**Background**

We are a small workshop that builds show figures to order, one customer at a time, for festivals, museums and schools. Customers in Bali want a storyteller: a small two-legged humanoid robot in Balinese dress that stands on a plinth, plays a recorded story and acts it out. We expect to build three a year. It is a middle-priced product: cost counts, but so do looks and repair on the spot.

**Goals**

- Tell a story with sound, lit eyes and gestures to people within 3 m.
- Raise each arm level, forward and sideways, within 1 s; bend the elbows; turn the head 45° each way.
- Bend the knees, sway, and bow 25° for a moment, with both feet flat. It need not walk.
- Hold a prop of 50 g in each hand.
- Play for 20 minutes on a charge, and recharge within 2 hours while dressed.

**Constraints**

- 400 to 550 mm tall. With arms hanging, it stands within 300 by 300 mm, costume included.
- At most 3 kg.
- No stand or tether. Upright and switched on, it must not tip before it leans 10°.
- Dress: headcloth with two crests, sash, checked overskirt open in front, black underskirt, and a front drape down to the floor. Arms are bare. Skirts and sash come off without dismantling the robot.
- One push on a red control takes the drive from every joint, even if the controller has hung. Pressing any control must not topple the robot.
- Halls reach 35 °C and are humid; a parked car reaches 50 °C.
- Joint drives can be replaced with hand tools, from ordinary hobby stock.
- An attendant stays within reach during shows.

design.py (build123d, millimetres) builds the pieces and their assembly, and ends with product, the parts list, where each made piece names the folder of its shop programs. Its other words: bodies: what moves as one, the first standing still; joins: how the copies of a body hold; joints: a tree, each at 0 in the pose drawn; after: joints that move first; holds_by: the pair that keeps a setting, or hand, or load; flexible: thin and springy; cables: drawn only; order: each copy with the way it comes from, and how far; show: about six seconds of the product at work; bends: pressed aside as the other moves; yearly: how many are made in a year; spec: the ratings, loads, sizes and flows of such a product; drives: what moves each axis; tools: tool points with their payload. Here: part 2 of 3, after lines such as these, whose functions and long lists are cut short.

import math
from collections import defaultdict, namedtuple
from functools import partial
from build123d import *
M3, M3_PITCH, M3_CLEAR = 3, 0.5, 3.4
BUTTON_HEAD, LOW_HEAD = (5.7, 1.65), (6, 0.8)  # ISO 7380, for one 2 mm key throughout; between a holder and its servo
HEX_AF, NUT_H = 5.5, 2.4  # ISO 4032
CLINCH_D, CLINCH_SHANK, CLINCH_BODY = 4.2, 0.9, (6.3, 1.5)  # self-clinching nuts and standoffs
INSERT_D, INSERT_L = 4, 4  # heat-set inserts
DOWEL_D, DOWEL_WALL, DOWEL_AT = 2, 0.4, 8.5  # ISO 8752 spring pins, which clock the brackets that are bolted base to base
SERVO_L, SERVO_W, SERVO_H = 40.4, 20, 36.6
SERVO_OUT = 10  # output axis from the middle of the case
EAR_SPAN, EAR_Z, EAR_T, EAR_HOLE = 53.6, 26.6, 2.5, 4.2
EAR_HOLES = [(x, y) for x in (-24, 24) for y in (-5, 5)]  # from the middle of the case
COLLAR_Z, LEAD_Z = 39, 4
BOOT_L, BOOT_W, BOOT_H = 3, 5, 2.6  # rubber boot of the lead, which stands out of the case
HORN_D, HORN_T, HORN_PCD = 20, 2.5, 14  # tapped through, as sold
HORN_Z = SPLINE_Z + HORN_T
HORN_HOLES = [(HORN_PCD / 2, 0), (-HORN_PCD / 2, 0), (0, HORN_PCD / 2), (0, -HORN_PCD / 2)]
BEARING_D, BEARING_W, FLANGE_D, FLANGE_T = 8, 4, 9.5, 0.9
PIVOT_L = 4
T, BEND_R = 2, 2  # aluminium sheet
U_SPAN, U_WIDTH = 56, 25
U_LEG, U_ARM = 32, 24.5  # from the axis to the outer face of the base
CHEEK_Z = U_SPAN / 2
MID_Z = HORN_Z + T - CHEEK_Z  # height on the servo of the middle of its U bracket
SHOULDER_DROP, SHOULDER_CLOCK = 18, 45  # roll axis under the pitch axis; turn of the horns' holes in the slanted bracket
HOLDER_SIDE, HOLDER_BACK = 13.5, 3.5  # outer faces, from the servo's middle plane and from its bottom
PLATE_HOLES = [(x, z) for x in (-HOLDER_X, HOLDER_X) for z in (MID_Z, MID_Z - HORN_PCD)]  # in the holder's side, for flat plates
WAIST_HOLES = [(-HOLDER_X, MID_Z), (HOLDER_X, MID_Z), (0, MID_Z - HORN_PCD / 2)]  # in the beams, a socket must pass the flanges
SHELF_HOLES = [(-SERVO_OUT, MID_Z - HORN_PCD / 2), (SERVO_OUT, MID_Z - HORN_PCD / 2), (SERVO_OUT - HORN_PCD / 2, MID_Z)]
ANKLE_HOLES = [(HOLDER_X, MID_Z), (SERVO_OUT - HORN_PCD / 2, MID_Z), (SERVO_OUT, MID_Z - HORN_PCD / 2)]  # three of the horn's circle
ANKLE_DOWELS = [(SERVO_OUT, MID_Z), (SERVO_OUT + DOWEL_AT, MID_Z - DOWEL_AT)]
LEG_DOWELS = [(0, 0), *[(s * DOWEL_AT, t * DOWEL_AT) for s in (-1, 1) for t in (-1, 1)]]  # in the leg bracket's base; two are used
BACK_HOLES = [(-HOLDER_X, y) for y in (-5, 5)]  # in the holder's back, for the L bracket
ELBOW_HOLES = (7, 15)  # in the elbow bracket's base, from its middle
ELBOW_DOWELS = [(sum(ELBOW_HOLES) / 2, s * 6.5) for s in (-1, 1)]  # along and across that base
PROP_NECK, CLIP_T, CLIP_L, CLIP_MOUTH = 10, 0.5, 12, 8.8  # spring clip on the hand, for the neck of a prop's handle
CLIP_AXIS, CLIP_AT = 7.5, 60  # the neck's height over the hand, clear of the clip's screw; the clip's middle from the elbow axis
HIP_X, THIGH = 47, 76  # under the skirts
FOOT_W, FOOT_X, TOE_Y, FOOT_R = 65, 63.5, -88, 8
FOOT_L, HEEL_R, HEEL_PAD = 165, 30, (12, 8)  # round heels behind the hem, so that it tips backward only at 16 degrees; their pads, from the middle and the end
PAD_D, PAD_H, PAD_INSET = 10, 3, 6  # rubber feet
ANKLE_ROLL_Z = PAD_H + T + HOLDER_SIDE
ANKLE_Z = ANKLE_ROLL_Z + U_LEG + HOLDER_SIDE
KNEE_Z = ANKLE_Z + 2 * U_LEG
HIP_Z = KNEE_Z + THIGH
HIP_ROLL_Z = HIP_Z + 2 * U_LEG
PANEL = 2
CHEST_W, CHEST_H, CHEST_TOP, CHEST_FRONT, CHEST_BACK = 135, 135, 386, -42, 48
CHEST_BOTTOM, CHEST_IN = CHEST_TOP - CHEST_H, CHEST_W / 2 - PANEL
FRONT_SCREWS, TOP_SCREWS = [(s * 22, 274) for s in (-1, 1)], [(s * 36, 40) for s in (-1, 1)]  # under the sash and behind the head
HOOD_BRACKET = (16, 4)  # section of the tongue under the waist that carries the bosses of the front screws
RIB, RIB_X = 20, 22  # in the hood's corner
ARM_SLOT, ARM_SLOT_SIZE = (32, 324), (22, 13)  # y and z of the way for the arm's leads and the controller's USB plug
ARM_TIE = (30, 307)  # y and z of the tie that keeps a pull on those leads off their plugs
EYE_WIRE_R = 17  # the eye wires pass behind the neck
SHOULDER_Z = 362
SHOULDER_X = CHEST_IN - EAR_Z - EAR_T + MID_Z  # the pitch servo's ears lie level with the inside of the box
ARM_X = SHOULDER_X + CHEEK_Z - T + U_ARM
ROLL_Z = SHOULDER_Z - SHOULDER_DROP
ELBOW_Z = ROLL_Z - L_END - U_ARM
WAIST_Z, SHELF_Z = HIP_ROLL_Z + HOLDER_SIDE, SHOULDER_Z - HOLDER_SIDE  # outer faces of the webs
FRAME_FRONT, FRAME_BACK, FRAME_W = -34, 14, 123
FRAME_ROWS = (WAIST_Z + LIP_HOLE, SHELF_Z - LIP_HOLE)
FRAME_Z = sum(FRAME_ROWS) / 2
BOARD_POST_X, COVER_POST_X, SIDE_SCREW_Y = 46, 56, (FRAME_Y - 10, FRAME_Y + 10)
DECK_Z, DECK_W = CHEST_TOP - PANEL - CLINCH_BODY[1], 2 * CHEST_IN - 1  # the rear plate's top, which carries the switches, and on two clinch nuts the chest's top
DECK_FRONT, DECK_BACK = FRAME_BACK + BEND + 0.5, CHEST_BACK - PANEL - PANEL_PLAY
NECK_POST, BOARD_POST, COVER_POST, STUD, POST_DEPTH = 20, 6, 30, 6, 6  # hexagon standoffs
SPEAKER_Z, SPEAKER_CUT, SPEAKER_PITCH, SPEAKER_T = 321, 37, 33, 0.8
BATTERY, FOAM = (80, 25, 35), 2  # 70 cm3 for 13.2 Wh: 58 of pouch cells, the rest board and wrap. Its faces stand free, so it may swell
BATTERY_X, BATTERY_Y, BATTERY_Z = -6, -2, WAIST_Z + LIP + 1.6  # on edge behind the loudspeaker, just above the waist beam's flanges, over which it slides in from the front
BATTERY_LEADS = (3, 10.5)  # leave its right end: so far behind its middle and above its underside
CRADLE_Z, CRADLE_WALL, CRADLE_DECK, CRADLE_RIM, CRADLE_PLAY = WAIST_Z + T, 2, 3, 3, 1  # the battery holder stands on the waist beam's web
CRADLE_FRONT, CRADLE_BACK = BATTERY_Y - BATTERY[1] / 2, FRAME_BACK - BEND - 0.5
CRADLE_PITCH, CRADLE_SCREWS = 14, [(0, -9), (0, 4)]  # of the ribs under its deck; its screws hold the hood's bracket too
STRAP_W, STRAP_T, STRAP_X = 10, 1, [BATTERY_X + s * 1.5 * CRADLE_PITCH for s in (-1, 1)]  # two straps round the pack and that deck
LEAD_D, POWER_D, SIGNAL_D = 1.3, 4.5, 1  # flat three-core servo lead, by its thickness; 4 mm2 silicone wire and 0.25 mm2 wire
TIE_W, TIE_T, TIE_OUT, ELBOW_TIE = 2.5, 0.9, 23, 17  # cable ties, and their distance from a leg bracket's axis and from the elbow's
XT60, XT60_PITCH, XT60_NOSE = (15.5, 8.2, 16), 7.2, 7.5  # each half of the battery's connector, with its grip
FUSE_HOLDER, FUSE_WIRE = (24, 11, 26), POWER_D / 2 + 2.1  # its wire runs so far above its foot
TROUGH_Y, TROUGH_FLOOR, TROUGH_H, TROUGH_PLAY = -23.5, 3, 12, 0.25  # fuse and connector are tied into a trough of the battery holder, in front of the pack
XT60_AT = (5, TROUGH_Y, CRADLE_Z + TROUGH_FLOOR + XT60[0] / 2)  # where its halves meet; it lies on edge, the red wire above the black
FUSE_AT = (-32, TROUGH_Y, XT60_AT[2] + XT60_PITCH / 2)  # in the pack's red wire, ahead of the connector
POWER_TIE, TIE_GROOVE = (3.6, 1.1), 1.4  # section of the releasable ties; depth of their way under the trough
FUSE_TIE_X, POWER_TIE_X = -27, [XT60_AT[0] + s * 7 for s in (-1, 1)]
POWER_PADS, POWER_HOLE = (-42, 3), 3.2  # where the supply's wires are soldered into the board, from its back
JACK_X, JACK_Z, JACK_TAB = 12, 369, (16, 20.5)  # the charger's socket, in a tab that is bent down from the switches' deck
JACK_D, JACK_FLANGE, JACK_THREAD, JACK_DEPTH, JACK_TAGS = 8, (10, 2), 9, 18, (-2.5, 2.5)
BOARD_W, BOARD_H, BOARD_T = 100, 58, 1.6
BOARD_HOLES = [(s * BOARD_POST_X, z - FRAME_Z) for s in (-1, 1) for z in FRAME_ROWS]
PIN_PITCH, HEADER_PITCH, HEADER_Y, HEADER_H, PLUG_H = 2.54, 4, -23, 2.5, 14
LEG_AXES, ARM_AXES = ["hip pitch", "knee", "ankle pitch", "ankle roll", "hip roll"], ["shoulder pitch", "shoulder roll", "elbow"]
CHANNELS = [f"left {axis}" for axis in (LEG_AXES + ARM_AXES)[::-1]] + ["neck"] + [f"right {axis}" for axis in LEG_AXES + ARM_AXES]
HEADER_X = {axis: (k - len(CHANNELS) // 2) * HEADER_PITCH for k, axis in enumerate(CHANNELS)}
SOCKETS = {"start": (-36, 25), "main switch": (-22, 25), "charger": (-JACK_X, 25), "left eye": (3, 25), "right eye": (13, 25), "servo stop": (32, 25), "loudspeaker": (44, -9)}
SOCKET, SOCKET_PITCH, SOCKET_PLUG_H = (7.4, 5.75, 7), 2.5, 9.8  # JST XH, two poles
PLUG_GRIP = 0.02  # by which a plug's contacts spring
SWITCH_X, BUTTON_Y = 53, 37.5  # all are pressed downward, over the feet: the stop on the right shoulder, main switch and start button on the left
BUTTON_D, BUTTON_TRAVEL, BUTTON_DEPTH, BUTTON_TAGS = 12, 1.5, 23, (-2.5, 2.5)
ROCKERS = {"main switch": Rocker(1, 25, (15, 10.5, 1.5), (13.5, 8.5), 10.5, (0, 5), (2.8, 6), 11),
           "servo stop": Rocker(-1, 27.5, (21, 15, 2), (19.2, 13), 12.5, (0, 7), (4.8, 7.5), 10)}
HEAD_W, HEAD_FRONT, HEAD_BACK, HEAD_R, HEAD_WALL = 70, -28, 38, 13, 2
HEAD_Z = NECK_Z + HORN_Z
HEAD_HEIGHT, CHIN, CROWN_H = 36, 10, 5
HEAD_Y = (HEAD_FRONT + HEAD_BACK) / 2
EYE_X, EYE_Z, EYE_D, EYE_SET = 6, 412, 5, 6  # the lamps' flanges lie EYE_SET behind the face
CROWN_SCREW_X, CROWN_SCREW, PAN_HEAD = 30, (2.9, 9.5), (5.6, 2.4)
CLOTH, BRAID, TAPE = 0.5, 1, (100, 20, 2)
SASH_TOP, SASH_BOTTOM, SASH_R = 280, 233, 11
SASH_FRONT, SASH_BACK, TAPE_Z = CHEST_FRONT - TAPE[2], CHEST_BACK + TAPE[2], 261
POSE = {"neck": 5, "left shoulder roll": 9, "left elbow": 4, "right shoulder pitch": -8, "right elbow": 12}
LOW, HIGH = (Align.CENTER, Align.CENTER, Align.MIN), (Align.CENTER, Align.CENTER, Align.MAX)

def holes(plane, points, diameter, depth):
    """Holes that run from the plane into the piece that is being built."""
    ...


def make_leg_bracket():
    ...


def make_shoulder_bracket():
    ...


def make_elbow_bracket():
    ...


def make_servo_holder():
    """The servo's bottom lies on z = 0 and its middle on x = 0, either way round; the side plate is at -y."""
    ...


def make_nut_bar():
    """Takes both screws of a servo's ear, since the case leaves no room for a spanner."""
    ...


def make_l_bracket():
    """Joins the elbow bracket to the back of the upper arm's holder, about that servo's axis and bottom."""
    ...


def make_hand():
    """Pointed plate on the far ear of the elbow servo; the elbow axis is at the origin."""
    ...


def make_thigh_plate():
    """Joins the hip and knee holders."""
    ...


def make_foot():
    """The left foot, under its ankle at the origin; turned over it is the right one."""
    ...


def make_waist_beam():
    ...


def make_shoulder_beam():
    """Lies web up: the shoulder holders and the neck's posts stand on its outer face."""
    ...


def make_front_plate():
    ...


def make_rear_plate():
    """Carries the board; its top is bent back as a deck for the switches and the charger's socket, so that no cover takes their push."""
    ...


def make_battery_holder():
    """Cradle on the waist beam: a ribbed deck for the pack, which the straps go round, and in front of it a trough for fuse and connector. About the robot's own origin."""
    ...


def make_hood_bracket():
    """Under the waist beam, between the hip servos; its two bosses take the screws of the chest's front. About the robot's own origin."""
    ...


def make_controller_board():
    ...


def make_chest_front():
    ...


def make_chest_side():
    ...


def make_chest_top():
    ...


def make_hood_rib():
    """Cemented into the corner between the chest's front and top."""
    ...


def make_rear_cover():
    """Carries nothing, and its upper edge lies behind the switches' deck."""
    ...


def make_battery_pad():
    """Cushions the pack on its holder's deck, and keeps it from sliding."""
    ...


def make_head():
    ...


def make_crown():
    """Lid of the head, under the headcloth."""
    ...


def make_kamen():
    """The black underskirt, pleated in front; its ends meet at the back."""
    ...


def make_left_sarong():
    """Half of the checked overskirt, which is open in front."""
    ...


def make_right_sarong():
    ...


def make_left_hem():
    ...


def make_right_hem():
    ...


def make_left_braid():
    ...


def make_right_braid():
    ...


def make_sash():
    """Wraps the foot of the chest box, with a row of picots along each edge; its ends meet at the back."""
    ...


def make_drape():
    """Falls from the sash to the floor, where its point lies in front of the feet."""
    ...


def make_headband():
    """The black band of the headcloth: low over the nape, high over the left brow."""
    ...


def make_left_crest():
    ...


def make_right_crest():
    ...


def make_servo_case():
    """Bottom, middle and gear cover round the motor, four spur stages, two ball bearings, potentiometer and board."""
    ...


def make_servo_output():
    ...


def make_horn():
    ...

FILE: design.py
def ring(outside, bore, height):
    with BuildPart() as tube:
        Cylinder(outside / 2, height, align=LOW)
        Cylinder(bore / 2, height, align=LOW, mode=Mode.SUBTRACT)
    return tube.part


def make_bearing_inner():
    return ring(4.8, M3, BEARING_W)


def make_bearing_outer():
    """With its shields; the flange is at the top."""
    with BuildPart() as outer:
        with BuildSketch(Plane.XZ):
            seat, top = BEARING_W - FLANGE_T, BEARING_W
            Polygon((2.45, 0.3), (3.3, 0.3), (3.3, 0), (BEARING_D / 2 - 0.3, 0), (BEARING_D / 2, 0.3), (BEARING_D / 2, seat), (FLANGE_D / 2, seat),
                    (FLANGE_D / 2, top), (3.3, top), (3.3, top - 0.3), (2.45, top - 0.3), align=None)
        revolve(axis=Axis.Z)
    return outer.part


def make_pivot():
    return ring(CLINCH_D, M3, PIVOT_L)


def make_spring_pin():
    """As it sits in its hole, flush with both sheets."""
    with BuildPart() as pin:
        Cylinder(DOWEL_D / 2, 2 * T, align=HIGH)
        chamfer(pin.edges().filter_by(GeomType.CIRCLE), DOWEL_WALL / 2)
        Cylinder(DOWEL_D / 2 - DOWEL_WALL, 2 * T, align=HIGH, mode=Mode.SUBTRACT)
        with Locations((0, -DOWEL_D / 2)):
            Box(0.24, DOWEL_D, 2 * T, align=HIGH, mode=Mode.SUBTRACT)
    return pin.part


def make_prop_clip():
    """Its foot lies on z = 0, and the prop's handle along x."""
    with BuildPart() as clip:
        with BuildSketch(Plane.YZ):
            Rectangle(CLIP_MOUTH + 2 * CLIP_T, CLIP_AXIS, align=(Align.CENTER, Align.MIN))
            with Locations((0, CLIP_AXIS)):
                Circle(PROP_NECK / 2 + CLIP_T)
                Circle(PROP_NECK / 2, mode=Mode.SUBTRACT)
            with Locations((0, CLIP_T)):
                Rectangle(CLIP_MOUTH, 2 * PROP_NECK, align=(Align.CENTER, Align.MIN), mode=Mode.SUBTRACT)
        extrude(amount=CLIP_L / 2, both=True)
        holes(Plane.XY.offset(CLIP_T), [(0, 0)], M3_CLEAR, CLIP_T)
    return clip.part


def make_insert():
    with BuildPart() as insert:
        Cylinder(INSERT_D / 2, INSERT_L, align=HIGH)
        holes(Plane.XY, [(0, 0)], M3, INSERT_L)
    return insert.part


def make_crown_screw():
    with BuildPart() as screw:
        Cylinder(PAN_HEAD[0] / 2, PAN_HEAD[1], align=LOW)
        fillet(screw.edges().sort_by(Axis.Z)[-1], 1.3)
        with Locations((0, 0, PAN_HEAD[1])):
            Box(3, 0.7, 2.6, mode=Mode.SUBTRACT)
            Box(0.7, 3, 2.6, mode=Mode.SUBTRACT)
        Cylinder(CROWN_SCREW[0] / 2, CROWN_SCREW[1], align=HIGH)
    return screw.part


def socket_screw(length, head=BUTTON_HEAD):
    radius, height = head[0] / 2, head[1]
    with BuildPart() as screw:
        with BuildSketch(Plane.XZ):
            with BuildLine():
                Polyline((1.3, height), (0, height), (0, -length), (M3 / 2, -length), (M3 / 2, 0), (radius, 0), (radius, 0.25))
                RadiusArc((1.3, height), (radius, 0.25), radius)
            make_face()
        revolve(axis=Axis.Z)
        with BuildSketch(Plane.XY.offset(height)):
            RegularPolygon(1, 6, major_radius=False)
        extrude(amount=-1.1, mode=Mode.SUBTRACT)
    return screw.part


def hex_nut(across, bore, height):
    with BuildPart() as nut:
        with BuildSketch():
            RegularPolygon(across / 2, 6, major_radius=False)
            Circle(bore / 2, mode=Mode.SUBTRACT)
        extrude(amount=height)
    return nut.part


def make_clinch_nut():
    with BuildPart() as nut:
        Cylinder(CLINCH_BODY[0] / 2, CLINCH_BODY[1], align=LOW)
        Cylinder(CLINCH_D / 2, CLINCH_SHANK, align=HIGH)
        holes(Plane.XY.offset(CLINCH_BODY[1]), [(0, 0)], M3, CLINCH_BODY[1] + CLINCH_SHANK)
    return nut.part


def post(length):
    """Male-female hexagon standoff."""
    with BuildPart() as standoff:
        with BuildSketch():
            RegularPolygon(HEX_AF / 2, 6, major_radius=False)
        extrude(amount=length)
        Cylinder(M3 / 2, STUD, align=HIGH)
        holes(Plane.XY.offset(length), [(0, 0)], M3, min(POST_DEPTH, length - 1.5))
    return standoff.part


def make_pad():
    with BuildPart() as pad:
        with Locations((0, 0, -PAD_H)):
            Cone(PAD_D / 2 - 0.8, PAD_D / 2, PAD_H, align=LOW)
    return pad.part


def make_eye():
    with BuildPart() as lamp:
        Cylinder(EYE_D / 2, 8.6, align=LOW)
        fillet(lamp.edges().sort_by(Axis.Z)[-1], EYE_D / 2 - 0.1)
        Cylinder(EYE_D / 2 + 0.4, 1, align=LOW)
        with GridLocations(PIN_PITCH, 0, 2, 1):
            Box(0.5, 0.5, 4, align=HIGH)
    return lamp.part


def make_speaker():
    with BuildPart() as speaker:
        with BuildSketch():
            RectangleRounded(SPEAKER_PITCH + 7, SPEAKER_PITCH + 7, 3.5)
            with GridLocations(SPEAKER_PITCH, SPEAKER_PITCH, 2, 2):
                Circle(1.6, mode=Mode.SUBTRACT)
            Circle(17, mode=Mode.SUBTRACT)
        extrude(amount=SPEAKER_T)
        with BuildSketch(Plane.XZ):  # dust cap, cone, roll and gasket; basket, plates and magnet
            Polygon((0, -3), (3, -3.4), (5.5, -4.6), (13.5, 0.8), (15, 1.8), (16.5, 0.8), (17.5, 0.8), (17.5, 2), (19.5, 2), (19.5, 0), (18, 0), (16.5, -8),
                    (14, -8), (14, -10), (15, -10), (15, -16), (14, -16), (14, -18), (0, -18), align=None)
        revolve(axis=Axis.Z)
        with Locations((-15.5, -3, -9), (-15.5, 3, -9)):
            Box(4, 2.4, 0.6)  # tags
    return speaker.part


def make_battery():
    """Pouch cells and their protection board in a shrink sleeve."""
    with BuildPart() as battery:
        Box(*BATTERY, align=LOW)
        fillet(battery.edges().filter_by(Axis.X), 2)
    return battery.part


def make_battery_socket():
    with BuildPart() as socket:
        Box(*XT60, align=HIGH)
        Box(XT60[0] - 1.8, XT60[1] - 1.8, XT60_NOSE, align=LOW)
        holes(Plane.XY.offset(2 - XT60[2]), [(-XT60_PITCH / 2, 0), (XT60_PITCH / 2, 0)], POWER_D + 0.2, 2)  # for the wires
    return socket.part


def make_battery_plug():
    with BuildPart() as plug:
        Box(*XT60, align=LOW)
        Box(XT60[0] - 1.8 - PLUG_GRIP, XT60[1] - 1.8 - PLUG_GRIP, XT60_NOSE + 0.5, align=LOW, mode=Mode.SUBTRACT)
        holes(Plane.XY.offset(XT60[2]), [(-XT60_PITCH / 2, 0), (XT60_PITCH / 2, 0)], POWER_D + 0.2, 2)  # for the wires
    return plug.part


def band(corners, width, thick, head=None):
    """A strap or tie, drawn tight round these corners (y, z); a tie has its head at that place."""
    with BuildPart() as loop:
        with BuildSketch(Plane.YZ):
            Polygon(*corners, align=None)
            offset(amount=thick)
            Polygon(*corners, align=None, mode=Mode.SUBTRACT)
        extrude(amount=width / 2, both=True)
        if head:
            with Locations((0, *head)):
                Box(width + 2, 4, width + 2, align=(Align.CENTER, Align.MAX, Align.CENTER))
    return loop.part


def make_strap():
    """Round the pack, which stands on z = 0, and the deck under it: its pull only presses the two together."""
    half, under = BATTERY[1] / 2, -FOAM - CRADLE_DECK
    return band([(-half, under), (CRADLE_BACK - BATTERY_Y, under), (CRADLE_BACK - BATTERY_Y, -FOAM), (half, 0), (half, BATTERY[2]), (-half, BATTERY[2])], STRAP_W, STRAP_T)


def trough_tie(width, top):
    """Round the battery holder's trough, which stands on z = 0, and what lies in it."""
    side = [(FUSE_HOLDER[1] / 2, TIE_GROOVE), (FUSE_HOLDER[1] / 2, TROUGH_H), (width / 2, top)]
    return band([*side, *[(-y, z) for y, z in side[::-1]]], *POWER_TIE, head=(-FUSE_HOLDER[1] / 2, TROUGH_H / 2))


def make_power_tie():
    return trough_tie(XT60[1], TROUGH_FLOOR + XT60[0])


def make_fuse_tie():
    return trough_tie(FUSE_HOLDER[1], FUSE_AT[2] - FUSE_WIRE + FUSE_HOLDER[0] - CRADLE_Z)


def make_cable_tie():
    """Round a bracket's cheek, or as much of the chest's side, and the leads that lie on its face x = 0."""
    with BuildPart() as tie:
        for grow, mode in ((TIE_T, Mode.ADD), (0, Mode.SUBTRACT)):
            with BuildSketch():
                side = [(T + grow, U_WIDTH / 2 + grow), (-grow, U_WIDTH / 2 + grow), (-LEAD_D - 0.1 - grow, 4)]
                Polygon(*side, *[(x, -y) for x, y in side[::-1]], align=None)
            extrude(amount=TIE_W / 2, both=True, mode=mode)
        with Locations((-2.6, U_WIDTH / 2 - 2, 0)):
            Box(3.6, 4.5, 4.5)
    return tie.part


def make_fuse_holder():
    """In-line holder with its cap; the wire runs along z, and the fuse is pulled toward -x."""
    length, width, height = FUSE_HOLDER
    with BuildPart() as holder:
        with Locations((FUSE_WIRE, 0)):
            Box(length, width, height, align=(Align.MAX, Align.CENTER, Align.CENTER))
        fillet(holder.edges().filter_by(Axis.X), 2)
        for s in (-1, 1):
            holes(Plane((0, 0, s * height / 2), z_dir=(0, 0, s)), [(0, 0)], POWER_D + 0.2, 2)
    return holder.part


def make_charge_socket():
    """Insulated panel socket for a 5.5 x 2.1 barrel plug."""
    with BuildPart() as socket:
        Cylinder(JACK_FLANGE[0] / 2, JACK_FLANGE[1], align=LOW)
        chamfer(socket.edges().sort_by(Axis.Z)[-1], 0.5)
        Cylinder(JACK_D / 2, JACK_THREAD, align=HIGH)
        Cylinder(JACK_D / 2 - 0.5, JACK_DEPTH - 5, align=HIGH)
        with Locations(*[(x, 0, -JACK_DEPTH) for x in JACK_TAGS]):
            Box(0.4, 2.2, 5, align=LOW)
        with BuildSketch(Plane.XY.offset(JACK_FLANGE[1])):
            Circle(2.85)
            Circle(1, mode=Mode.SUBTRACT)
        extrude(amount=-9.5, mode=Mode.SUBTRACT)
    return socket.part


def make_header():
    with BuildPart() as header:
        Box(PIN_PITCH, 3 * PIN_PITCH, HEADER_H, align=LOW)
        with GridLocations(0, PIN_PITCH, 1, 3):
            Box(0.64, 0.64, HEADER_H + 6, align=LOW)
    return header.part


def make_servo_plug():
    with BuildPart() as plug:
        Box(2.7, 8, PLUG_H, align=LOW)
        chamfer(plug.edges().filter_by(Axis.Z).group_by(Axis.X)[0], 0.6)  # the key of a JR plug
        with GridLocations(0, PIN_PITCH, 1, 3):
            Box(0.64 - PLUG_GRIP, 0.64 - PLUG_GRIP, 7, align=LOW, mode=Mode.SUBTRACT)
    return plug.part


def make_signal_socket():
    with BuildPart() as socket:
        Box(*SOCKET, align=LOW)
        with Locations((0, 0, 2)):
            Box(SOCKET[0] - 1.6, SOCKET[1] - 1.6, SOCKET[2], align=LOW, mode=Mode.SUBTRACT)
            with Locations((0, -SOCKET[1] / 2)):
                Box(3.5, 2, SOCKET[2], align=LOW, mode=Mode.SUBTRACT)  # keyway
    return socket.part


def make_signal_plug():
    """As it sits in its socket."""
    with BuildPart() as plug:
        with Locations((0, 0, 2)):
            Box(SOCKET[0] - 1.6 + PLUG_GRIP, SOCKET[1] - 1.6 + PLUG_GRIP, SOCKET_PLUG_H - 2, align=LOW)
            with Locations((0, -SOCKET[1] / 2 + 0.6)):
                Box(3.3, 1, SOCKET_PLUG_H - 2, align=LOW)
        holes(Plane.XY.offset(SOCKET_PLUG_H), [(-SOCKET_PITCH / 2, 0), (SOCKET_PITCH / 2, 0)], 1.6, 2)
    return plug.part


def switch_housing(rocker):
    length, width = rocker.cut
    with BuildPart() as housing:
        Box(*rocker.rim, align=LOW)
        fillet(housing.edges().filter_by(Axis.Z), 1)
        Box(length - 0.3, width - 0.3, rocker.depth, align=HIGH)
        with BuildSketch(Plane.XZ):  # snap wedges
            Polygon((length / 2 - 0.2, -T + 0.4), (length / 2 + 0.55, -3.4), (length / 2 - 0.2, -0.65 * rocker.depth), align=None)
            mirror(about=Plane.YZ)
        extrude(amount=width / 4, both=True)
        with Locations((0, 0, -4.6)):
            Box(length - 2.3, width - 1.7, 10, align=LOW, mode=Mode.SUBTRACT)
        with Locations(Location((0, 0, rocker.rim[2] / 2), (90, 0, 0))):
            Cylinder(0.65, width - 0.8, mode=Mode.SUBTRACT)
        with Locations(*[(x, 0, -rocker.depth) for x in rocker.tabs]):
            Box(0.8, *rocker.tab, align=HIGH)
    return housing.part


def switch_rocker(rocker):
    """About its pivot, level."""
    radius, middle = rocker.cut[0] / 2 - 1.3, rocker.rim[2] / 2 + 0.3
    top = middle + radius * math.tan(math.radians(rocker.tilt))
    with BuildPart() as paddle:
        with BuildSketch(Plane.XZ):
            Circle(radius)
            Polygon((0, middle), (-radius, top), (-radius, -2), (radius, -2), (radius, top), align=None, mode=Mode.INTERSECT)
        extrude(amount=rocker.cut[1] / 2 - 1, both=True)
        Cylinder(0.6, rocker.cut[1] - 0.9, rotation=(90, 0, 0))
    return paddle.part


def make_button_body():
    with BuildPart() as body:
        Cylinder(BUTTON_D / 2 + 1, 1.5, align=LOW)
        chamfer(body.edges().sort_by(Axis.Z)[-1], 0.8)
        Cylinder(BUTTON_D / 2, 12, align=HIGH)
        Cylinder(BUTTON_D / 2 - 1, BUTTON_DEPTH - 5, align=HIGH)
        with Locations(*[(x, 0, -BUTTON_DEPTH) for x in BUTTON_TAGS]):
            Box(0.5, 2.2, 5, align=LOW)
        holes(Plane.XY.offset(1.5), [(0, 0)], 9.2, 2.5 + BUTTON_TRAVEL)
    return body.part


def make_button_cap():
    with BuildPart() as cap:
        with Locations((0, 0, -1)):
            Cylinder(4.5, 2.8, align=LOW)
    return cap.part


def make_tape():
    with BuildPart() as tape:
        Box(*TAPE, align=LOW)
    return tape.part



X, Y, Z = Vector(1, 0, 0), Vector(0, 1, 0), Vector(0, 0, 1)
SIDES = {"left": 1, "right": -1}
AXES = {"neck": ("trunk", "head", Vector(0, 0, HEAD_Z), Z, (-60, 60))}  # on, moves, at, axis, range from upright
for side, s in SIDES.items():
    for axis, on, moves, x, z, direction, span in (
        ("shoulder pitch", None, "shoulder", SHOULDER_X, SHOULDER_Z, -X, (-30, 90)),
        ("shoulder roll", "shoulder", "upper arm", ARM_X, ROLL_Z, -s * Y, (0, 90)),
        ("elbow", "upper arm", "forearm", ARM_X, ELBOW_Z, s * Y, (-60, 60)),
        ("hip roll", None, "hip", HIP_X, HIP_ROLL_Z, -s * Y, (-15, 15)),
        ("hip pitch", "hip", "thigh", HIP_X, HIP_Z, -X, (-30, 30)),
        ("knee", "thigh", "shin", HIP_X, KNEE_Z, X, (0, 60)),
        ("ankle pitch", "shin", "ankle", HIP_X, ANKLE_Z, -X, (-30, 30)),
        ("ankle roll", "ankle", "foot", HIP_X, ANKLE_ROLL_Z, s * Y, (-15, 15)),
    ):
        AXES[f"{side} {axis}"] = (f"{side} {on}" if on else "trunk", f"{side} {moves}", Vector(s * x, 0, z), direction, span)

POSED = defaultdict(Location)
for axis, (on, moves, at, direction, _) in AXES.items():
    POSED[moves] = POSED[on] * Pos(at) * Location((0, 0, 0), direction, POSE.get(axis, 0)) * Pos(-at)

COPIES, BODIES, JOINS, BENDS, DRIVES, LEAD_OUT = defaultdict(list), {"trunk": []}, [], [], {}, {}


def frame(origin, z, x):
    return Plane(origin, x_dir=x, z_dir=z).location


def point(place, at):
    return (place * Pos(Vector(at))).position


def heading(place, way):
    return point(place, way) - place.position


def numbers(vector):
    return [round(value, 4) for value in vector]


def fit(piece, body, *places, way=Z, travel=40):
    """Adds copies to a link, and gives the step that puts them in from way, as the first of them lies."""
    names = []
    for place in places:
        COPIES[piece].append(POSED[body] * place)
        names.append(f"{piece}-{len(COPIES[piece])}")
    BODIES.setdefault(body, []).extend(names)
    return {"put": names, "from": numbers(heading(COPIES[piece][-len(places)], way)), "travel": travel}


def screws(length, body, face, points, kind="Screw"):
    """M3 screws whose heads bear on the face."""
    return fit(f"{kind} M3x{length}", body, *[face * Pos(*at) for at in points], travel=length + 1)


def nuts(piece, body, face, points, grip):
    """Their nuts, grip under that face."""
    return fit(piece, body, *[face * Pos(*at, -grip) * Rot(180, 0, 0) for at in points], travel=7)


def bolts(length, body, face, points, grip, kind="Screw"):
    return [screws(length, body, face, points, kind), nuts("Nut", body, face, points, grip)]


def tie(body, place, holder):
    return join("tie", {"put": fit("Cable tie", body, place)["put"], "in_place": "tied"}, holder)


def together(first, second):
    return {**first, "put": first["put"] + second["put"]}


def join(how, step, other):
    JOINS.extend([name, other["put"][k % len(other["put"])], how] for k, name in enumerate(step["put"]))
    return step


def dowels(body, face, points, first, second):
    """Spring pins through two pieces, driven in before these are bolted."""
    return join("press", join("press", fit("Spring pin", body, *[face * Pos(*at) for at in points], travel=5), first), second)


def group(name, steps, body, way, travel=60):
    return [{"group": name, "steps": steps}, {"put": [f"@{name}"], "from": numbers(heading(POSED[body], way)), "travel": travel}]


class Servo:
    """A servo on one of AXES: its horn toward horn, its output's end toward nose, its holder's side plate toward flank."""

    def __init__(self, axis, body, horn, nose, flank=None, clock=None):
        on, moves, at, *_ = AXES[axis]
        self.axis, self.body, self.turning = axis, body, moves if body == on else on
        bottom = at - horn * (MID_Z if flank else HORN_Z)
        self.case, self.output = frame(bottom, horn, nose), frame(bottom, horn, clock or nose)
        self.ears = self.case * Pos(-SERVO_OUT, 0, EAR_Z)
        self.seat = self.case * Pos(0, 0, T - HOLDER_BACK - PIVOT_L) * Rot(180, 0, 0)
        if flank:
            self.holder = frame(bottom - nose * SERVO_OUT, horn, horn.cross(flank))
            self.mouth = heading(self.case.inverse() * self.holder, Y)
        LEAD_OUT[axis] = (body, point(self.case, (SERVO_L / 2 - SERVO_OUT + BOOT_L, 0, LEAD_Z)), nose)

    def hold(self, pivot=True, way=Y):
        """The holder, and the pivot that is clinched into its back."""
        steps = [fit("Servo holder", self.body, self.holder, way=way)]
        if pivot:
            steps.append(join("press", fit("Pivot", self.body, self.case * Pos(0, 0, T - HOLDER_BACK - PIVOT_L), travel=6), steps[0]))
        return steps

    def inside(self):
        """The inner face of the holder's side; its y runs down the servo."""
        return self.holder * Pos(0, T - HOLDER_SIDE) * Rot(-90, 0, 0)

    def bolt(self, points):
        """Through the holder's side and the plate that it lies on, with the heads under the servo."""
        return bolts(8, self.body, self.inside(), [(x, -z) for x, z in points], 2 * T, "Low screw")

    def unit(self, way=Z):
        step = together(fit("Servo case", self.body, self.case, way=way, travel=45), fit("Servo output", self.turning, self.output))
        DRIVES[self.axis] = step["put"]
        return step

    def fasten(self, length=10, ears=EAR_HOLES, over=0):
        return screws(length, self.body, self.ears * Pos(0, 0, EAR_T + over), ears)

    def bars(self):
        return fit("Nut bar", self.body, *[self.ears * Pos(x, 0, -T) for x, _ in EAR_HOLES[::2]], way=self.mouth, travel=22)

    def mount(self, ears=EAR_HOLES):
        """The servo and its nut bars go in from the holder's open side. The screws in its ears are tightened once the fork has brought the output into line with the pivot."""
        return [self.unit(self.mouth), self.bars(), self.fasten(ears=ears)]

    def horn(self):
        return fit("Horn", self.turning, self.output, travel=6)

    def bind(self, count=4):
        """Screws through the bracket or the head into the horn, then the one that keeps the horn on its spline."""
        return [screws(5, self.turning, self.output * Pos(0, 0, HORN_Z + T), HORN_HOLES[:count]), fit("Horn screw", self.turning, self.output * Pos(0, 0, HORN_Z), travel=9)]

    def bearing(self, fork):
        """Pressed into the loose fork, with an anvil behind the cheek; it later slides over the pivot's end as the other cheek does over the horn."""
        return together(join("press", fit("Bearing outer ring", self.turning, self.seat, travel=6), fork), fit("Bearing inner ring", self.body, self.seat))

    def close(self, count=4):
        """The screws on both sides of the fork."""
        return [screws(8, self.body, self.seat, [(0, 0, BEARING_W)]), *self.bind(count)]


def fork(piece, body, axis, along, base):
    """A U bracket on an axis, its base toward base."""
    return fit(piece, body, frame(AXES[axis][2], along, base.cross(along)), way=-Y)


def back_to_back(body, upper, lower, along, s):
    """Two leg brackets with their bearings, pinned and bolted base to base between two servos; gives the steps and both forks."""
    top, bottom = fork("Leg bracket", body, upper.axis, along, -Z), fork("Leg bracket", body, lower.axis, X, Z)
    face = Pos(s * HIP_X, 0, AXES[upper.axis][2].Z - U_LEG - T) * Rot(180, 0, 0)
    return [top, upper.bearing(top), *group(f"{body} fork", [bottom, lower.bearing(bottom)], body, -Z),
            dowels(body, face, LEG_DOWELS[1::3], top, bottom), *bolts(8, body, face, HORN_HOLES, 2 * T)], top, bottom


def pushes(cloths, *steps):
    """The skirts hang loose from the sash, and what stands out of a leg presses them aside."""
    BENDS.extend([f"{cloth}-1", copy] for cloth in cloths for step in steps for copy in step["put"])


def leg(side, s):
    """Gives the steps that build a leg aside and hang it on its hip roll servo."""
    hip, thigh, shin, ankle, foot = (f"{side} {link}" for link in ("hip", "thigh", "shin", "ankle", "foot"))
    out, sarong, braid = s * X, f"{side.title()} sarong", f"{side.title()} braid"
    pitch = Servo(f"{side} hip pitch", thigh, out, Z, -Y)
    knee = Servo(f"{side} knee", thigh, out, -Z, -Y)
    toe = Servo(f"{side} ankle pitch", ankle, out, -Y, -Z)
    roll = Servo(f"{side} ankle roll", foot, -Y, -out, -Z)

    steps = [fit("Thigh plate", thigh, frame((s * (HIP_X - HORN_PCD / 2), -HOLDER_SIDE, KNEE_Z + THIGH / 2), -Y, Z))]
    for servo in (knee, pitch):
        steps += [*servo.hold(), *servo.bolt(PLATE_HOLES), *servo.mount(), servo.horn()]

    hip_horn = steps[-1]
    hip_steps, _, hip_bottom = back_to_back(hip, HIP_SERVOS[side], pitch, Y, s)
    steps += [*group(hip, hip_steps, hip, Z), *pitch.close()]
    pushes(("Kamen", sarong), hip_bottom, hip_horn, {"put": DRIVES[pitch.axis][1:]}, *steps[-2:])
    pushes(("Sash",), hip_bottom)
    shin_steps, shin_top, shin_bottom = back_to_back(shin, knee, toe, X, s)
    steps += [*group(shin, shin_steps, shin, -Z), *knee.close()]
    pushes(("Kamen", sarong), shin_top)

    ankle_fork = fork("Leg bracket", ankle, roll.axis, Y, Z)
    nose = heading(toe.holder, X).dot(-Y)
    holder, pivot = toe.hold()
    ankle_steps = [ankle_fork, roll.bearing(ankle_fork), holder, pivot, dowels(ankle, toe.inside(), [(nose * x, -z) for x, z in ANKLE_DOWELS], holder, ankle_fork),
                   *toe.bolt([(nose * x, z) for x, z in ANKLE_HOLES]), *toe.mount(), toe.horn()]
    steps += [*group(ankle, ankle_steps, ankle, -Z), *toe.close()]

    sole = fit("Foot", foot, Pos(s * HIP_X, 0, PAD_H + T / 2) * Rot(0, 90 - 90 * s, 0) * Pos(0, 0, -T / 2))
    pads = [Pos(s * FOOT_X + i * x, y, PAD_H) for i in (-1, 1) for x, y in ((FOOT_W / 2 - PAD_INSET, TOE_Y + PAD_INSET), (HEEL_PAD[0], TOE_Y + FOOT_L - HEEL_PAD[1]))]
    (holder, pivot), (unit, bars, ears), seats = roll.hold(), roll.mount(), [(x, -z) for x, z in PLATE_HOLES]
    foot_steps = [sole, join("press", nuts("Clinch nut", foot, roll.inside(), seats, 2 * T), sole), join("glue", fit("Foot pad", foot, *pads, way=-Z), sole),
                  holder, pivot, screws(6, foot, roll.inside(), seats, "Low screw"), unit, bars, ears, roll.horn()]
    steps += [*group(foot, foot_steps, foot, -Z), *roll.close()]
    pushes(("Kamen", "Drape"), sole)
    pushes(("Kamen", sarong, braid), holder, {"put": unit["put"][:1] + ears["put"][:2] + bars["put"][:1]})
    for link, bracket, z in ((shin, shin_bottom, ANKLE_Z + TIE_OUT), (shin, shin_top, KNEE_Z - TIE_OUT), (hip, hip_bottom, HIP_Z + TIE_OUT)):
        steps.append(tie(link, frame((s * (HIP_X - CHEEK_Z), 0, z), Z, out), bracket))
    return [*group(f"{side} leg", steps, hip, -Z), *HIP_SERVOS[side].close()]


def arm(side, s):
    """Gives the steps that build an arm aside and hang it on its shoulder servo."""
    shoulder, upper, forearm = (f"{side} {link}" for link in ("shoulder", "upper arm", "forearm"))
    out, pitch = s * X, SHOULDER_SERVOS[side]
    clock = math.radians(SHOULDER_CLOCK)
    roll = Servo(f"{side} shoulder roll", upper, -Y, Z, out, Z * math.cos(clock) - out * math.sin(clock))
    elbow = Servo(f"{side} elbow", forearm, -Y, Z, out, X)

    elbow_fork = fork("Elbow bracket", upper, elbow.axis, Y, Z)
    base = frame((s * ARM_X, 0, ELBOW_Z + U_ARM - T), -Z, Y)
    angle = fit("L bracket", upper, roll.case, way=X)
    steps = [elbow_fork, elbow.bearing(elbow_fork), angle, dowels(upper, base, ELBOW_DOWELS, elbow_fork, angle),
             *bolts(8, upper, base, [(y, 0) for y in ELBOW_HOLES], 2 * T, "Low screw"), *roll.hold(way=Z),
             *bolts(8, upper, roll.case * Pos(-SERVO_OUT, 0, T - HOLDER_BACK), BACK_HOLES, 2 * T, "Low screw"), *roll.mount(), roll.horn()]
    far, near = EAR_HOLES[:2], EAR_HOLES[2:]
    hand = elbow.case * Pos(0, 0, EAR_Z + EAR_T)
    clip = hand * Pos(-CLIP_AT, 0, T)
    forearm_steps = [*elbow.hold(), *elbow.mount(near), fit("Hand", forearm, hand), elbow.fasten(12, far, T),
                     fit("Prop clip", forearm, clip), *bolts(6, forearm, clip * Pos(0, 0, CLIP_T), [(0, 0)], CLIP_T + T), elbow.horn()]
    steps += [*group(forearm, forearm_steps, upper, -Z), *elbow.close(2), tie(upper, frame((s * ARM_X, CHEEK_Z, ELBOW_Z + ELBOW_TIE), Z, -Y), elbow_fork)]

    shoulder_fork = fit("Shoulder bracket", shoulder, frame(AXES[roll.axis][2], Z.cross(-out), Z), way=-Y)
    return [pitch.horn(), *group(shoulder, [shoulder_fork, roll.bearing(shoulder_fork)], shoulder, out), *pitch.bind(), *group(f"{side} arm", steps, shoulder, out), *roll.close(2)]


HIP_SERVOS = {side: Servo(f"{side} hip roll", "trunk", -Y, s * X, Z) for side, s in SIDES.items()}
SHOULDER_SERVOS = {side: Servo(f"{side} shoulder pitch", "trunk", s * X, Y, -Z, Y + Z) for side, s in SIDES.items()}
NECK_SERVO = Servo("neck", "trunk", Z, Y)
BOARD = frame((0, FRAME_BACK + T + BOARD_POST, FRAME_Z), Y, -X)
COVER = frame((0, CHEST_BACK - PANEL, 0), Y, -X)
FRONT = frame((0, CHEST_FRONT + PANEL, 0), -Y, X)
CONNECTOR = frame(XT60_AT, X, Z)
JACK = frame((JACK_X, DECK_BACK, JACK_Z), Y, X)
BUTTON = Pos(SWITCH_X, BUTTON_Y, DECK_Z)
ROCKER_SEATS = {name: Pos(rocker.side * SWITCH_X, rocker.y, DECK_Z) * Rot(0, 0, 90 + 90 * rocker.side) for name, rocker in ROCKERS.items()}  # the outer end switches off
SWITCHES = {}


def beam_with_nuts(piece, place, row):
    """A beam, and the nuts that are clinched into its flanges at height row."""
    tray = fit(piece, "trunk", place)
    faces = [((0, FRAME_FRONT, row), -Y, X, [s * BOARD_POST_X for s in (-1, 1)]), ((0, FRAME_BACK, row), Y, X, [s * x for s in (-1, 1) for x in (BOARD_POST_X, COVER_POST_X)]),
             *[((s * CHEST_IN, 0, row), s * X, Y, SIDE_SCREW_Y) for s in (-1, 1)]]
    return [tray, *[join("press", nuts("Clinch nut", "trunk", frame(*face), [(x, 0) for x in along], T), tray) for *face, along in faces]]


def pelvis():
    steps = beam_with_nuts("Waist beam", Pos(0, 0, WAIST_Z), FRAME_ROWS[0])
    for servo in HIP_SERVOS.values():
        steps += [*servo.hold(), *servo.bolt(WAIST_HOLES), *servo.mount(), servo.horn()]
    cradle, bracket = fit("Battery holder", "trunk", Location()), fit("Hood bracket", "trunk", Location())
    under, bosses = [frame((*at, CRADLE_Z), -Z, X) for at in CRADLE_SCREWS], [FRONT * Pos(*at) for at in FRONT_SCREWS]
    pad = fit("Battery pad", "trunk", Pos(BATTERY_X, (CRADLE_FRONT + CRADLE_BACK) / 2, BATTERY_Z - FOAM))
    steps += [*group("battery holder", [cradle, join("press", fit("Insert", "trunk", *under, travel=6), cradle), join("glue", pad, cradle)], "trunk", Z),
              *group("hood bracket", [bracket, join("press", fit("Insert", "trunk", *bosses, travel=6), bracket)], "trunk", -Z),
              screws(10, "trunk", frame((0, 0, WAIST_Z - HOOD_BRACKET[1]), -Z, -X), CRADLE_SCREWS)]
    for side, s in SIDES.items():
        steps += leg(side, s)
    return steps

def deck(plate):
    """The nuts, the switches and the charger's socket in the rear plate's deck."""
    steps = [join("press", fit("Clinch nut", "trunk", *[Pos(*at, DECK_Z) for at in TOP_SCREWS], travel=7), plate),
             together(fit("Button body", "trunk", BUTTON), fit("Button cap", "start button", BUTTON)), fit("Button nut", "trunk", BUTTON * Pos(0, 0, -T) * Rot(180, 0, 0), travel=25),
             fit("Charge socket", "trunk", JACK), fit("Charge socket nut", "trunk", JACK * Pos(0, 0, -T) * Rot(180, 0, 0), travel=JACK_DEPTH)]
    for (name, rocker), housing, paddle in zip(ROCKERS.items(), ("Switch housing", "Stop housing"), ("Main rocker", "Stop rocker")):
        seat = ROCKER_SEATS[name]
        steps.append(together(join("snap", fit(housing, "trunk", seat), plate), fit(paddle, name, seat * Pos(0, 0, rocker.rim[2] / 2) * Rot(0, rocker.tilt, 0))))
        SWITCHES[name] = steps[-1]["put"]
    return steps


def chest_frame():
    rear = frame((0, FRAME_BACK, FRAME_Z), Y, -X)
    face, plate = rear * Pos(0, 0, T), fit("Rear plate", "trunk", rear)

    shelf_steps = beam_with_nuts("Shoulder beam", Pos(0, 0, SHELF_Z) * Rot(0, 180, 0), FRAME_ROWS[1])
    web = NECK_SERVO.ears * Pos(0, 0, -NECK_POST)
    neck_steps = [NECK_SERVO.unit(), *[fit("Neck post", "trunk", web * Pos(x, y), way=X * math.copysign(1, x), travel=10) for x, y in EAR_HOLES],
                  NECK_SERVO.fasten(6)]  # the posts go on the servo first, since its boot wouldn't pass between them
    shelf_steps += [*group("neck servo", neck_steps, "trunk", Z), nuts("Nut", "trunk", web, EAR_HOLES, T)]
    for servo, s in zip(SHOULDER_SERVOS.values(), SIDES.values()):
        shelf_steps += [*servo.hold(pivot=False), *servo.bolt([(s * x, z) for x, z in SHELF_HOLES]), *servo.mount()]

    board = fit("Controller board", "trunk", BOARD)
    pins = [BOARD * Pos(HEADER_X[axis], HEADER_Y, BOARD_T) for axis in CHANNELS]
    headers = join("solder", fit("Servo header", "trunk", *pins), board)
    seats = [BOARD * Pos(*at, BOARD_T) for at in SOCKETS.values()]
    sockets = join("solder", fit("Signal socket", "trunk", *seats), board)
    lower, upper = (fit("Board post", "trunk", *[face * Pos(*at) for at in BOARD_HOLES[row::2]], travel=8) for row in (0, 1))
    return [*group("rear plate", [plate, *deck(plate)], "trunk", Y), lower, *group("shoulder beam", shelf_steps, "trunk", -Y, 80), upper,
            fit("Cover post", "trunk", *[face * Pos(s * COVER_POST_X, z - FRAME_Z) for s in (-1, 1) for z in FRAME_ROWS], travel=8),
            *group("board", [board, headers, sockets], "trunk", Y), screws(5, "trunk", BOARD * Pos(0, 0, BOARD_T), BOARD_HOLES),
            join("press", fit("Servo plug", "trunk", *[pin * Pos(0, 0, HEADER_H) for pin in pins], travel=8), headers),
            join("press", fit("Signal plug", "trunk", *seats, travel=8), sockets)]


def battery():
    """The pack slides in from the front, with the fuse and the socket on its leads; the plug comes from the board through the rear plate. Nothing of the supply lies below the waist beam."""
    cradle, laid = {"put": ["Battery holder-1"]}, [[0, 0, TROUGH_H], [0, -40, 0]]
    pack = fit("Battery", "trunk", Pos(BATTERY_X, BATTERY_Y, BATTERY_Z), way=-Y, travel=60)
    fuse = {"put": fit("Fuse holder", "trunk", frame(FUSE_AT, X, -Z))["put"], "path": laid}
    plug = fit("Battery plug", "trunk", CONNECTOR)
    socket = join("press", fit("Battery socket", "trunk", CONNECTOR, way=-Z, travel=XT60_NOSE + 1), plug)

    def bound(piece, held, xs, y, z):
        step = {"put": fit(piece, "trunk", *[Pos(x, y, z) for x in xs])["put"], "in_place": "tied"}
        return join("tie", join("tie", step, cradle), held)

    return [pack, bound("Battery strap", pack, STRAP_X, BATTERY_Y, BATTERY_Z), fuse, bound("Fuse tie", fuse, [FUSE_TIE_X], TROUGH_Y, CRADLE_Z),
            {"group": "connector", "steps": [plug, socket]}, {"put": ["@connector"], "path": laid}, bound("Power tie", together(socket, plug), POWER_TIE_X, TROUGH_Y, CRADLE_Z)]


def front_plate():
    """Closes the frame in front of the pack. With the hood off, its four screws open the way to pack, fuse and connector."""
    front = frame((0, FRAME_FRONT, FRAME_Z), -Y, X)
    speaker = front * Pos(0, SPEAKER_Z - FRAME_Z, T) * Rot(0, 0, -90)  # its tags upward
    corners = [(s * SPEAKER_PITCH / 2, t * SPEAKER_PITCH / 2) for s in (-1, 1) for t in (-1, 1)]
    steps = [fit("Front plate", "trunk", front), fit("Speaker", "trunk", speaker), *bolts(6, "trunk", speaker * Pos(0, 0, SPEAKER_T), corners, SPEAKER_T + T)]
    return [*group("front plate", steps, "trunk", -Y), screws(6, "trunk", front * Pos(0, 0, T), BOARD_HOLES)]


def chest_sides():
    """Each lies on the ends of both beams, so the frame alone sets the width."""
    steps = []
    for s, x in ((1, CHEST_IN), (-1, -CHEST_W / 2)):
        panel = fit("Chest side", "trunk", frame((x, 0, 0), X, Y), way=s * Z)
        steps += [panel, screws(6, "trunk", frame((s * CHEST_W / 2, 0, 0), s * X, s * Y), [(s * y, z) for y in SIDE_SCREW_Y for z in FRAME_ROWS]),
                  tie("trunk", frame((s * CHEST_IN, *ARM_TIE), -s * Z, s * X), panel)]
    return steps


def covers():
    """Hood and rear cover come last, and off again with four screws each: that opens the way to the hip, shoulder and neck servos, the loudspeaker and the board."""
    top = fit("Chest top", "trunk", Pos(0, 0, CHEST_TOP - PANEL))
    front = join("glue", fit("Chest front", "trunk", FRONT), top)
    ribs = fit("Hood rib", "trunk", *[frame((s * RIB_X, CHEST_FRONT + PANEL, CHEST_TOP - PANEL), -X, Y) for s in (-1, 1)], way=X + Y)
    return [*group("hood", [top, front, join("glue", join("glue", ribs, top), front)], "trunk", -Y, 100),
            screws(6, "trunk", FRONT * Pos(0, 0, PANEL), FRONT_SCREWS), screws(6, "trunk", Pos(0, 0, CHEST_TOP), TOP_SCREWS, "Low screw"),
            fit("Rear cover", "trunk", COVER), screws(6, "trunk", COVER * Pos(0, 0, PANEL), [(s * COVER_POST_X, z) for s in (-1, 1) for z in FRAME_ROWS])]


def head():
    shell = fit("Head", "head", Pos(0, 0, HEAD_Z))
    eyes = join("glue", fit("Eye", "head", *[frame((s * EYE_X, HEAD_FRONT + EYE_SET + 1, EYE_Z), -Y, X) for s in (-1, 1)], way=-Z, travel=10), shell)
    crown = Pos(0, 0, HEAD_Z + HEAD_HEIGHT)
    return [NECK_SERVO.horn(), *group("head", [shell, eyes], "head", Z), *NECK_SERVO.bind(), fit("Crown", "head", crown),
            fit("Crown screw", "head", *[crown * Pos(s * CROWN_SCREW_X, HEAD_Y, HEAD_WALL) for s in (-1, 1)], travel=12)]


def costume():
    """Skirts and drape are sewn to the sash, and all opens at the back."""
    steps = [fit("Hook-and-loop tape", "trunk", frame((0, y, TAPE_Z), way, X)) for y, way in ((CHEST_FRONT, -Y), (CHEST_BACK, Y))]
    for body, pieces in (("trunk", ("Kamen", "Left sarong", "Right sarong", "Left hem", "Right hem", "Left braid", "Right braid", "Drape", "Sash")), ("head", ("Headband",))):
        steps += [{"put": fit(piece, body, Location())["put"], "in_place": "wound"} for piece in pieces]
    steps += [fit(piece, "head", Location(), way=-Y) for piece in ("Left crest", "Right crest")]
    JOINS.extend([["Hook-and-loop tape-1", "Chest front-1", "glue"], ["Hook-and-loop tape-2", "Rear cover-1", "glue"], ["Headband-1", "Head-1", "glue"]])
    JOINS.extend([first, second, "sew"] for first, second in (
        ("Sash-1", "Hook-and-loop tape-1"), ("Sash-1", "Hook-and-loop tape-2"), ("Drape-1", "Sash-1"), ("Left crest-1", "Headband-1"), ("Right crest-1", "Headband-1")))
    JOINS.extend([f"{side} sarong-1", other, "sew"] for side in ("Left", "Right") for other in ("Sash-1", "Kamen-1", f"{side} braid-1", f"{side} hem-1"))
    return steps


ORDER = [*pelvis(), *chest_frame(), *battery(), *front_plate(), *chest_sides(), *arm("left", 1), *arm("right", -1), *head(), *covers(), *costume()]


# ---------------------------------------------------------------- wiring: corners are given upright, on the link that carries them; but for the arms' loops

CABLE_BEND, LANE = 3.1, 1.6  # radius of a corner, in diameters; from lead to lead
BOARD_TOP = FRAME_BACK + T + BOARD_POST + BOARD_T
PLUG_Y = BOARD_TOP + HEADER_H + PLUG_H
LOOM_Y, PAIR_Y = PLUG_Y + 4.2, BOARD_TOP + 15.5  # servo leads and signal wires cross the board under the rear cover
UNDER_TIE = LEAD_D / 2 + 0.05
TIED_X, BOW_X = HIP_X - CHEEK_Z - UNDER_TIE, 9  # inside a leg: under the ties, and where the leads bow past an axis
CABLES = []


def cable(d, finish, *runs):
    """Straight stretches and round corners; a run is a link and the corners that lie on it."""
    corners = [(body, point(POSED[body], at)) for body, *points in runs for at in points]
    ways = [(after - before).normalized() for (_, before), (_, after) in zip(corners, corners[1:])]
    through = [(*corners[0], ways[0])]
    for (body, at), before, after in zip(corners[1:], ways, ways[1:]):
        reach = CABLE_BEND * d * math.tan(math.radians(before.get_angle(after) / 2))
        through += [(body, at - before * reach, before), (body, at + after * reach, after)]
    through.append((*corners[-1], ways[-1]))
    through = [stop for stop, last in zip(through, [None, *through]) if not last or (stop[1] - last[1]).length > 0.3]
    CABLES.append({"d": d, "finish": finish, "through": [[body, numbers(at), numbers(way)] for body, at, way in through]})


def servo_lead(axis, reach, *runs, at_z):
    """From the servo's boot, reach straight out, along the runs, and from height at_z to its plug."""
    x, z = -HEADER_X[axis], FRAME_Z + HEADER_Y
    body, start, way = LEAD_OUT[axis]
    cable(LEAD_D, "orange plastic", (body, start, start + way * reach), *runs, ("trunk", (x, LOOM_Y, at_z), (x, LOOM_Y, z), (x, PLUG_Y, z)))


def leg_leads(side, s):
    """Up the inside of the leg, tied to the brackets and past each pitch axis, then behind the hip roll axis into the chest. The ankles' leads are lengthened."""
    hip, thigh, shin, ankle, foot = (f"{side} {link}" for link in ("hip", "thigh", "shin", "ankle", "foot"))
    tied, bow = s * TIED_X, s * BOW_X
    for k, name in enumerate(LEG_AXES[:4]):
        axis, y, top = f"{side} {name}", (k - 2) * LANE, HIP_Z + U_LEG + 11 - k * LANE
        out = LEAD_OUT[axis][1]
        upper = [(thigh, (bow, y, HIP_Z)), (hip, (tied, y, HIP_Z + TIE_OUT - 4), (tied, y, top))]
        lower = [(shin, (tied, y, KNEE_Z - TIE_OUT - 4), (tied, y, KNEE_Z - TIE_OUT + 4)), (thigh, (bow, y, KNEE_Z)), *upper]
        runs = {"hip pitch": [(thigh, (out.X, 19, out.Z + 4.2)), (hip, (bow + s * 7, 20, HIP_Z + U_LEG), (tied, 26, top))],
                "knee": [(thigh, (out.X, 18, out.Z - 4.2), (out.X, 18, KNEE_Z + 22), (bow + s * 5, 18, KNEE_Z + 40), (bow + s * 5, y, HIP_Z - 16)), *upper],
                "ankle pitch": [(ankle, (out.X - s * 10, out.Y - 7, ANKLE_Z + 8)), (shin, (bow, -12, ANKLE_Z + 20)), *lower],
                "ankle roll": [(foot, (bow + s * 6, out.Y + 8, ANKLE_ROLL_Z + 8)), (ankle, (bow, y, ANKLE_Z - 16), (bow, y, ANKLE_Z)), (shin, (tied, y, ANKLE_Z + TIE_OUT - 4)), *lower]}[name]
        behind = s * (HIP_X - 17 + 1.5 * k * LANE)
        servo_lead(axis, 7 if name == "ankle pitch" else 4.2, *runs, (hip, (tied, 35, top), (behind, 37, HIP_ROLL_Z - 14)),
                   ("trunk", (behind, LOOM_Y, HIP_ROLL_Z + 5 + k * LANE)), at_z=HIP_ROLL_Z + 5 + k * LANE)
    axis = f"{side} hip roll"
    out, over = LEAD_OUT[axis][1], FRAME_ROWS[0] + HEX_AF  # it rises ahead of the hip's rear cheek and hangs over the cover's lower post, out of the lug's way
    servo_lead(axis, 4.2, ("trunk", (out.X + s * 4.2, out.Y + 4, over), (s * HIP_X, LOOM_Y, over), (s * HIP_X, LOOM_Y, WAIST_Z)), at_z=WAIST_Z)


def arm_leads(side, s):
    """Both leads of an arm hang in a loop between it and the chest, long enough for the arm to be raised and spread, and are tied inside the chest."""
    upper, forearm = f"{side} upper arm", f"{side} forearm"
    inner, wall, tied, cheek = s * (ARM_X - 15), s * (CHEST_W / 2 + 6), s * (CHEST_IN - UNDER_TIE), CHEEK_Z + UNDER_TIE
    for k, name in enumerate(("shoulder roll", "elbow")):
        axis, lane = f"{side} {name}", (0.5 - k) * LANE
        out, y, z = LEAD_OUT[axis][1], ARM_SLOT[0] + 6 - lane, ARM_SLOT[1] + lane
        if name == "elbow":
            loop = [(forearm, (inner - s * 6, out.Y, out.Z + 4.2)),
                    (upper, (inner - s * 6, cheek + 4, ELBOW_Z + 7), (out.X, cheek, ELBOW_Z + 7), (out.X, cheek, ELBOW_Z + U_ARM + 2), (inner - s * 2, cheek, ELBOW_Z + U_ARM + 6),
                     (inner, 4, ROLL_Z - 12), (inner - s * 7, -6, ROLL_Z - 12)),
                    ("trunk", (s * (CHEST_W / 2 + 14), -6, SASH_TOP + 4), (wall, 12, SASH_TOP + 4), (wall, 30, z - 14))]
        else:
            loop = [(upper, (inner, out.Y, out.Z + 4.2), (inner - s * 4, out.Y, ROLL_Z - 8)), ("trunk", (s * (CHEST_W / 2 + 13), 14, SASH_TOP + 8), (wall + s * 3, y, SASH_TOP + 8))]
        low = ARM_TIE[1] - 6 + lane
        servo_lead(axis, 4.2, *loop, ("trunk", (wall + s * 2 * (1 - k), y, z), (tied, y, z), (tied, ARM_TIE[0] - lane, ARM_TIE[1] + 4), (tied, ARM_TIE[0] - lane, low), (s * (CHEST_IN - 10), LOOM_Y, low)), at_z=low)
    axis = f"{side} shoulder pitch"
    out = LEAD_OUT[axis][1]
    servo_lead(axis, LOOM_Y - out.Y, ("trunk", (out.X, LOOM_Y, SHELF_Z)), at_z=ARM_SLOT[1] + 8)


def signal_pair(socket, finishes, runs):
    """Two wires from a part to its plug on the board; runs gives the corners of the wire at -1 or 1."""
    for p, finish in zip((-1, 1), finishes):
        x, z = p * SOCKET_PITCH / 2 - SOCKETS[socket][0], FRAME_Z + SOCKETS[socket][1]
        cable(SIGNAL_D, f"{finish} plastic", *runs(p, x), ("trunk", (x, PAIR_Y, z), (x, BOARD_TOP + SOCKET_PLUG_H - 2, z)))


def eye_wire(s, p, x):
    """Down through the head's floor and the gap behind the neck, with a loop for the head's turn."""
    pin, lane = s * EYE_X + p * PIN_PITCH / 2, s * 1.4 + p * 0.7
    return [("head", (pin, HEAD_FRONT + EYE_SET + 4.5, EYE_Z), (pin, -8, EYE_Z), (lane, EYE_WIRE_R, EYE_Z), (lane, EYE_WIRE_R, CHEST_TOP - 9)),
            ("trunk", (lane, PAIR_Y + 4, CHEST_TOP - 9), (lane, PAIR_Y + 4, SHOULDER_Z + 2), (lane, PAIR_Y - 8, SHOULDER_Z - 4), (x, PAIR_Y, SHELF_Z - 1))]


def switch_wire(seat, tabs, depth, p, x):
    """Down from a switch's tab, and across to its plug."""
    s = math.copysign(1, x)
    tab = sorted((point(seat, (at, 0, -depth)) for at in tabs), key=lambda at: at.X)[p > 0]
    level = tab.Z - 5 - s * p * LANE / 2
    return [("trunk", tab, (tab.X, tab.Y, level), (x, PAIR_Y, level))]


def charger_wire(p, x):
    tag = point(JACK, (JACK_TAGS[p > 0], 0, 1 - JACK_DEPTH))
    return [("trunk", tag, (tag.X, tag.Y, SHOULDER_Z - 4), (x, PAIR_Y, SHELF_Z))]


def speaker_wire(p, x):
    """Over the pack and down behind its leads, with slack for the front plate to be laid aside."""
    high, low, end, over = SPEAKER_Z + 17, FRAME_Z - 5.5 + p * LANE, -BOARD_W / 2 - 5 - p, BATTERY_Y - 6 + p
    return [("trunk", (p * 3, FRAME_FRONT - T + 9, high), (p * 3, over, high), (end, over, high), (end, FRAME_BACK - 6, high - 12), (end, FRAME_BACK - 6, low), (end, PAIR_Y, low))]


def power_wires():
    """Round from the pack's end into the trough: first the fuse, then the connector; from there past the pack's other end and through the rear plate to the board."""
    grip, half, pad_z = XT60[2] - 2, FUSE_HOLDER[2] / 2 - 2, FRAME_Z + POWER_PADS[1]
    end, y = BATTERY_X - BATTERY[0] / 2, BATTERY_Y + BATTERY_LEADS[0]
    turn = end - 0.5 - CABLE_BEND * POWER_D
    for colour, p in (("red", 1), ("black", -1)):
        out, z, pad = BATTERY_Z + BATTERY_LEADS[1] + p * XT60_PITCH / 2, XT60_AT[2] + p * XT60_PITCH / 2, -POWER_PADS[0] - p * XT60_PITCH / 2
        pack, socket = [(end, y, out), (turn, y, out), (turn, TROUGH_Y, z)], (XT60_AT[0] - grip, TROUGH_Y, z)
        runs = [[*pack, (FUSE_AT[0] - half, TROUGH_Y, z)], [(FUSE_AT[0] + half, TROUGH_Y, z), socket]] if p > 0 else [[*pack, socket]]
        runs.append([(XT60_AT[0] + grip, TROUGH_Y, z), (pad, TROUGH_Y, z), (pad, TROUGH_Y + pad_z - z, pad_z), (pad, BOARD_TOP - BOARD_T, pad_z)])
        for corners in runs:
            cable(POWER_D, f"{colour} rubber", ("trunk", *corners))


for side, s in SIDES.items():
    leg_leads(side, s)
    arm_leads(side, s)
    signal_pair(f"{side} eye", ("blue", "black"), partial(eye_wire, s))
servo_lead("neck", 1, ("trunk", (0, 18, SHELF_Z - 3.3)), at_z=SHELF_Z - 3.3)
signal_pair("start", ("white", "white"), partial(switch_wire, BUTTON, BUTTON_TAGS, BUTTON_DEPTH))
for name, rocker in ROCKERS.items():
    signal_pair(name, ("red", "red"), partial(switch_wire, ROCKER_SEATS[name], rocker.tabs, rocker.depth + rocker.tab[1]))
signal_pair("charger", ("black", "red"), charger_wire)
signal_pair("loudspeaker", ("black", "red"), speaker_wire)
power_wires()


def copies(piece, shape):
    return [place * shape for place in COPIES[piece]]


if __name__ == "__main__":
    assembly = Compound(children=[
        *copies("Waist beam", make_waist_beam()),  # Waist beam
        *copies("Shoulder beam", make_shoulder_beam()),  # Shoulder beam
        *copies("Front plate", make_front_plate()),  # Front plate
        *copies("Rear plate", make_rear_plate()),  # Rear plate
        *copies("Servo holder", make_servo_holder()),  # Servo holder
        *copies("Leg bracket", make_leg_bracket()),  # Leg bracket
        *copies("Shoulder bracket", make_shoulder_bracket()),  # Shoulder bracket
        *copies("Elbow bracket", make_elbow_bracket()),  # Elbow bracket
        *copies("L bracket", make_l_bracket()),  # L bracket
        *copies("Thigh plate", make_thigh_plate()),  # Thigh plate
        *copies("Foot", make_foot()),  # Foot
        *copies("Hand", make_hand()),  # Hand
        *copies("Nut bar", make_nut_bar()),  # Nut bar
        *copies("Chest front", make_chest_front()),  # Chest front
        *copies("Chest side", make_chest_side()),  # Chest side
        *copies("Chest top", make_chest_top()),  # Chest top
        *copies("Hood rib", make_hood_rib()),  # Hood rib
        *copies("Rear cover", make_rear_cover()),  # Rear cover
        *copies("Head", make_head()),  # Head
        *copies("Crown", make_crown()),  # Crown
        *copies("Controller board", make_controller_board()),  # Controller board
        *copies("Battery holder", make_battery_holder()),  # Battery holder
        *copies("Hood bracket", make_hood_bracket()),  # Hood bracket
        *copies("Battery pad", make_battery_pad()),  # Battery pad
        *copies("Kamen", make_kamen()),  # Kamen
        *copies("Left sarong", make_left_sarong()),  # Left sarong
        *copies("Right sarong", make_right_sarong()),  # Right sarong
        *copies("Left hem", make_left_hem()),  # Left hem
        *copies("Right hem", make_right_hem()),  # Right hem
        *copies("Left braid", make_left_braid()),  # Left braid
        *copies("Right braid", make_right_braid()),  # Right braid
        *copies("Drape", make_drape()),  # Drape
        *copies("Sash", make_sash()),  # Sash
        *copies("Headband", make_headband()),  # Headband
        *copies("Left crest", make_left_crest()),  # Left crest
        *copies("Right crest", make_right_crest()),  # Right crest
        *copies("Servo case", make_servo_case()),  # Servo case
        *copies("Servo output", make_servo_output()),  # Servo output
        *copies("Horn", make_horn()),  # Horn
        *copies("Horn screw", socket_screw(8)),  # Horn screw
        *copies("Pivot", make_pivot()),  # Pivot
        *copies("Bearing inner ring", make_bearing_inner()),  # Bearing inner ring
        *copies("Bearing outer ring", make_bearing_outer()),  # Bearing outer ring
        *copies("Screw M3x5", socket_screw(5)),  # Screw M3x5
        *copies("Screw M3x6", socket_screw(6)),  # Screw M3x6
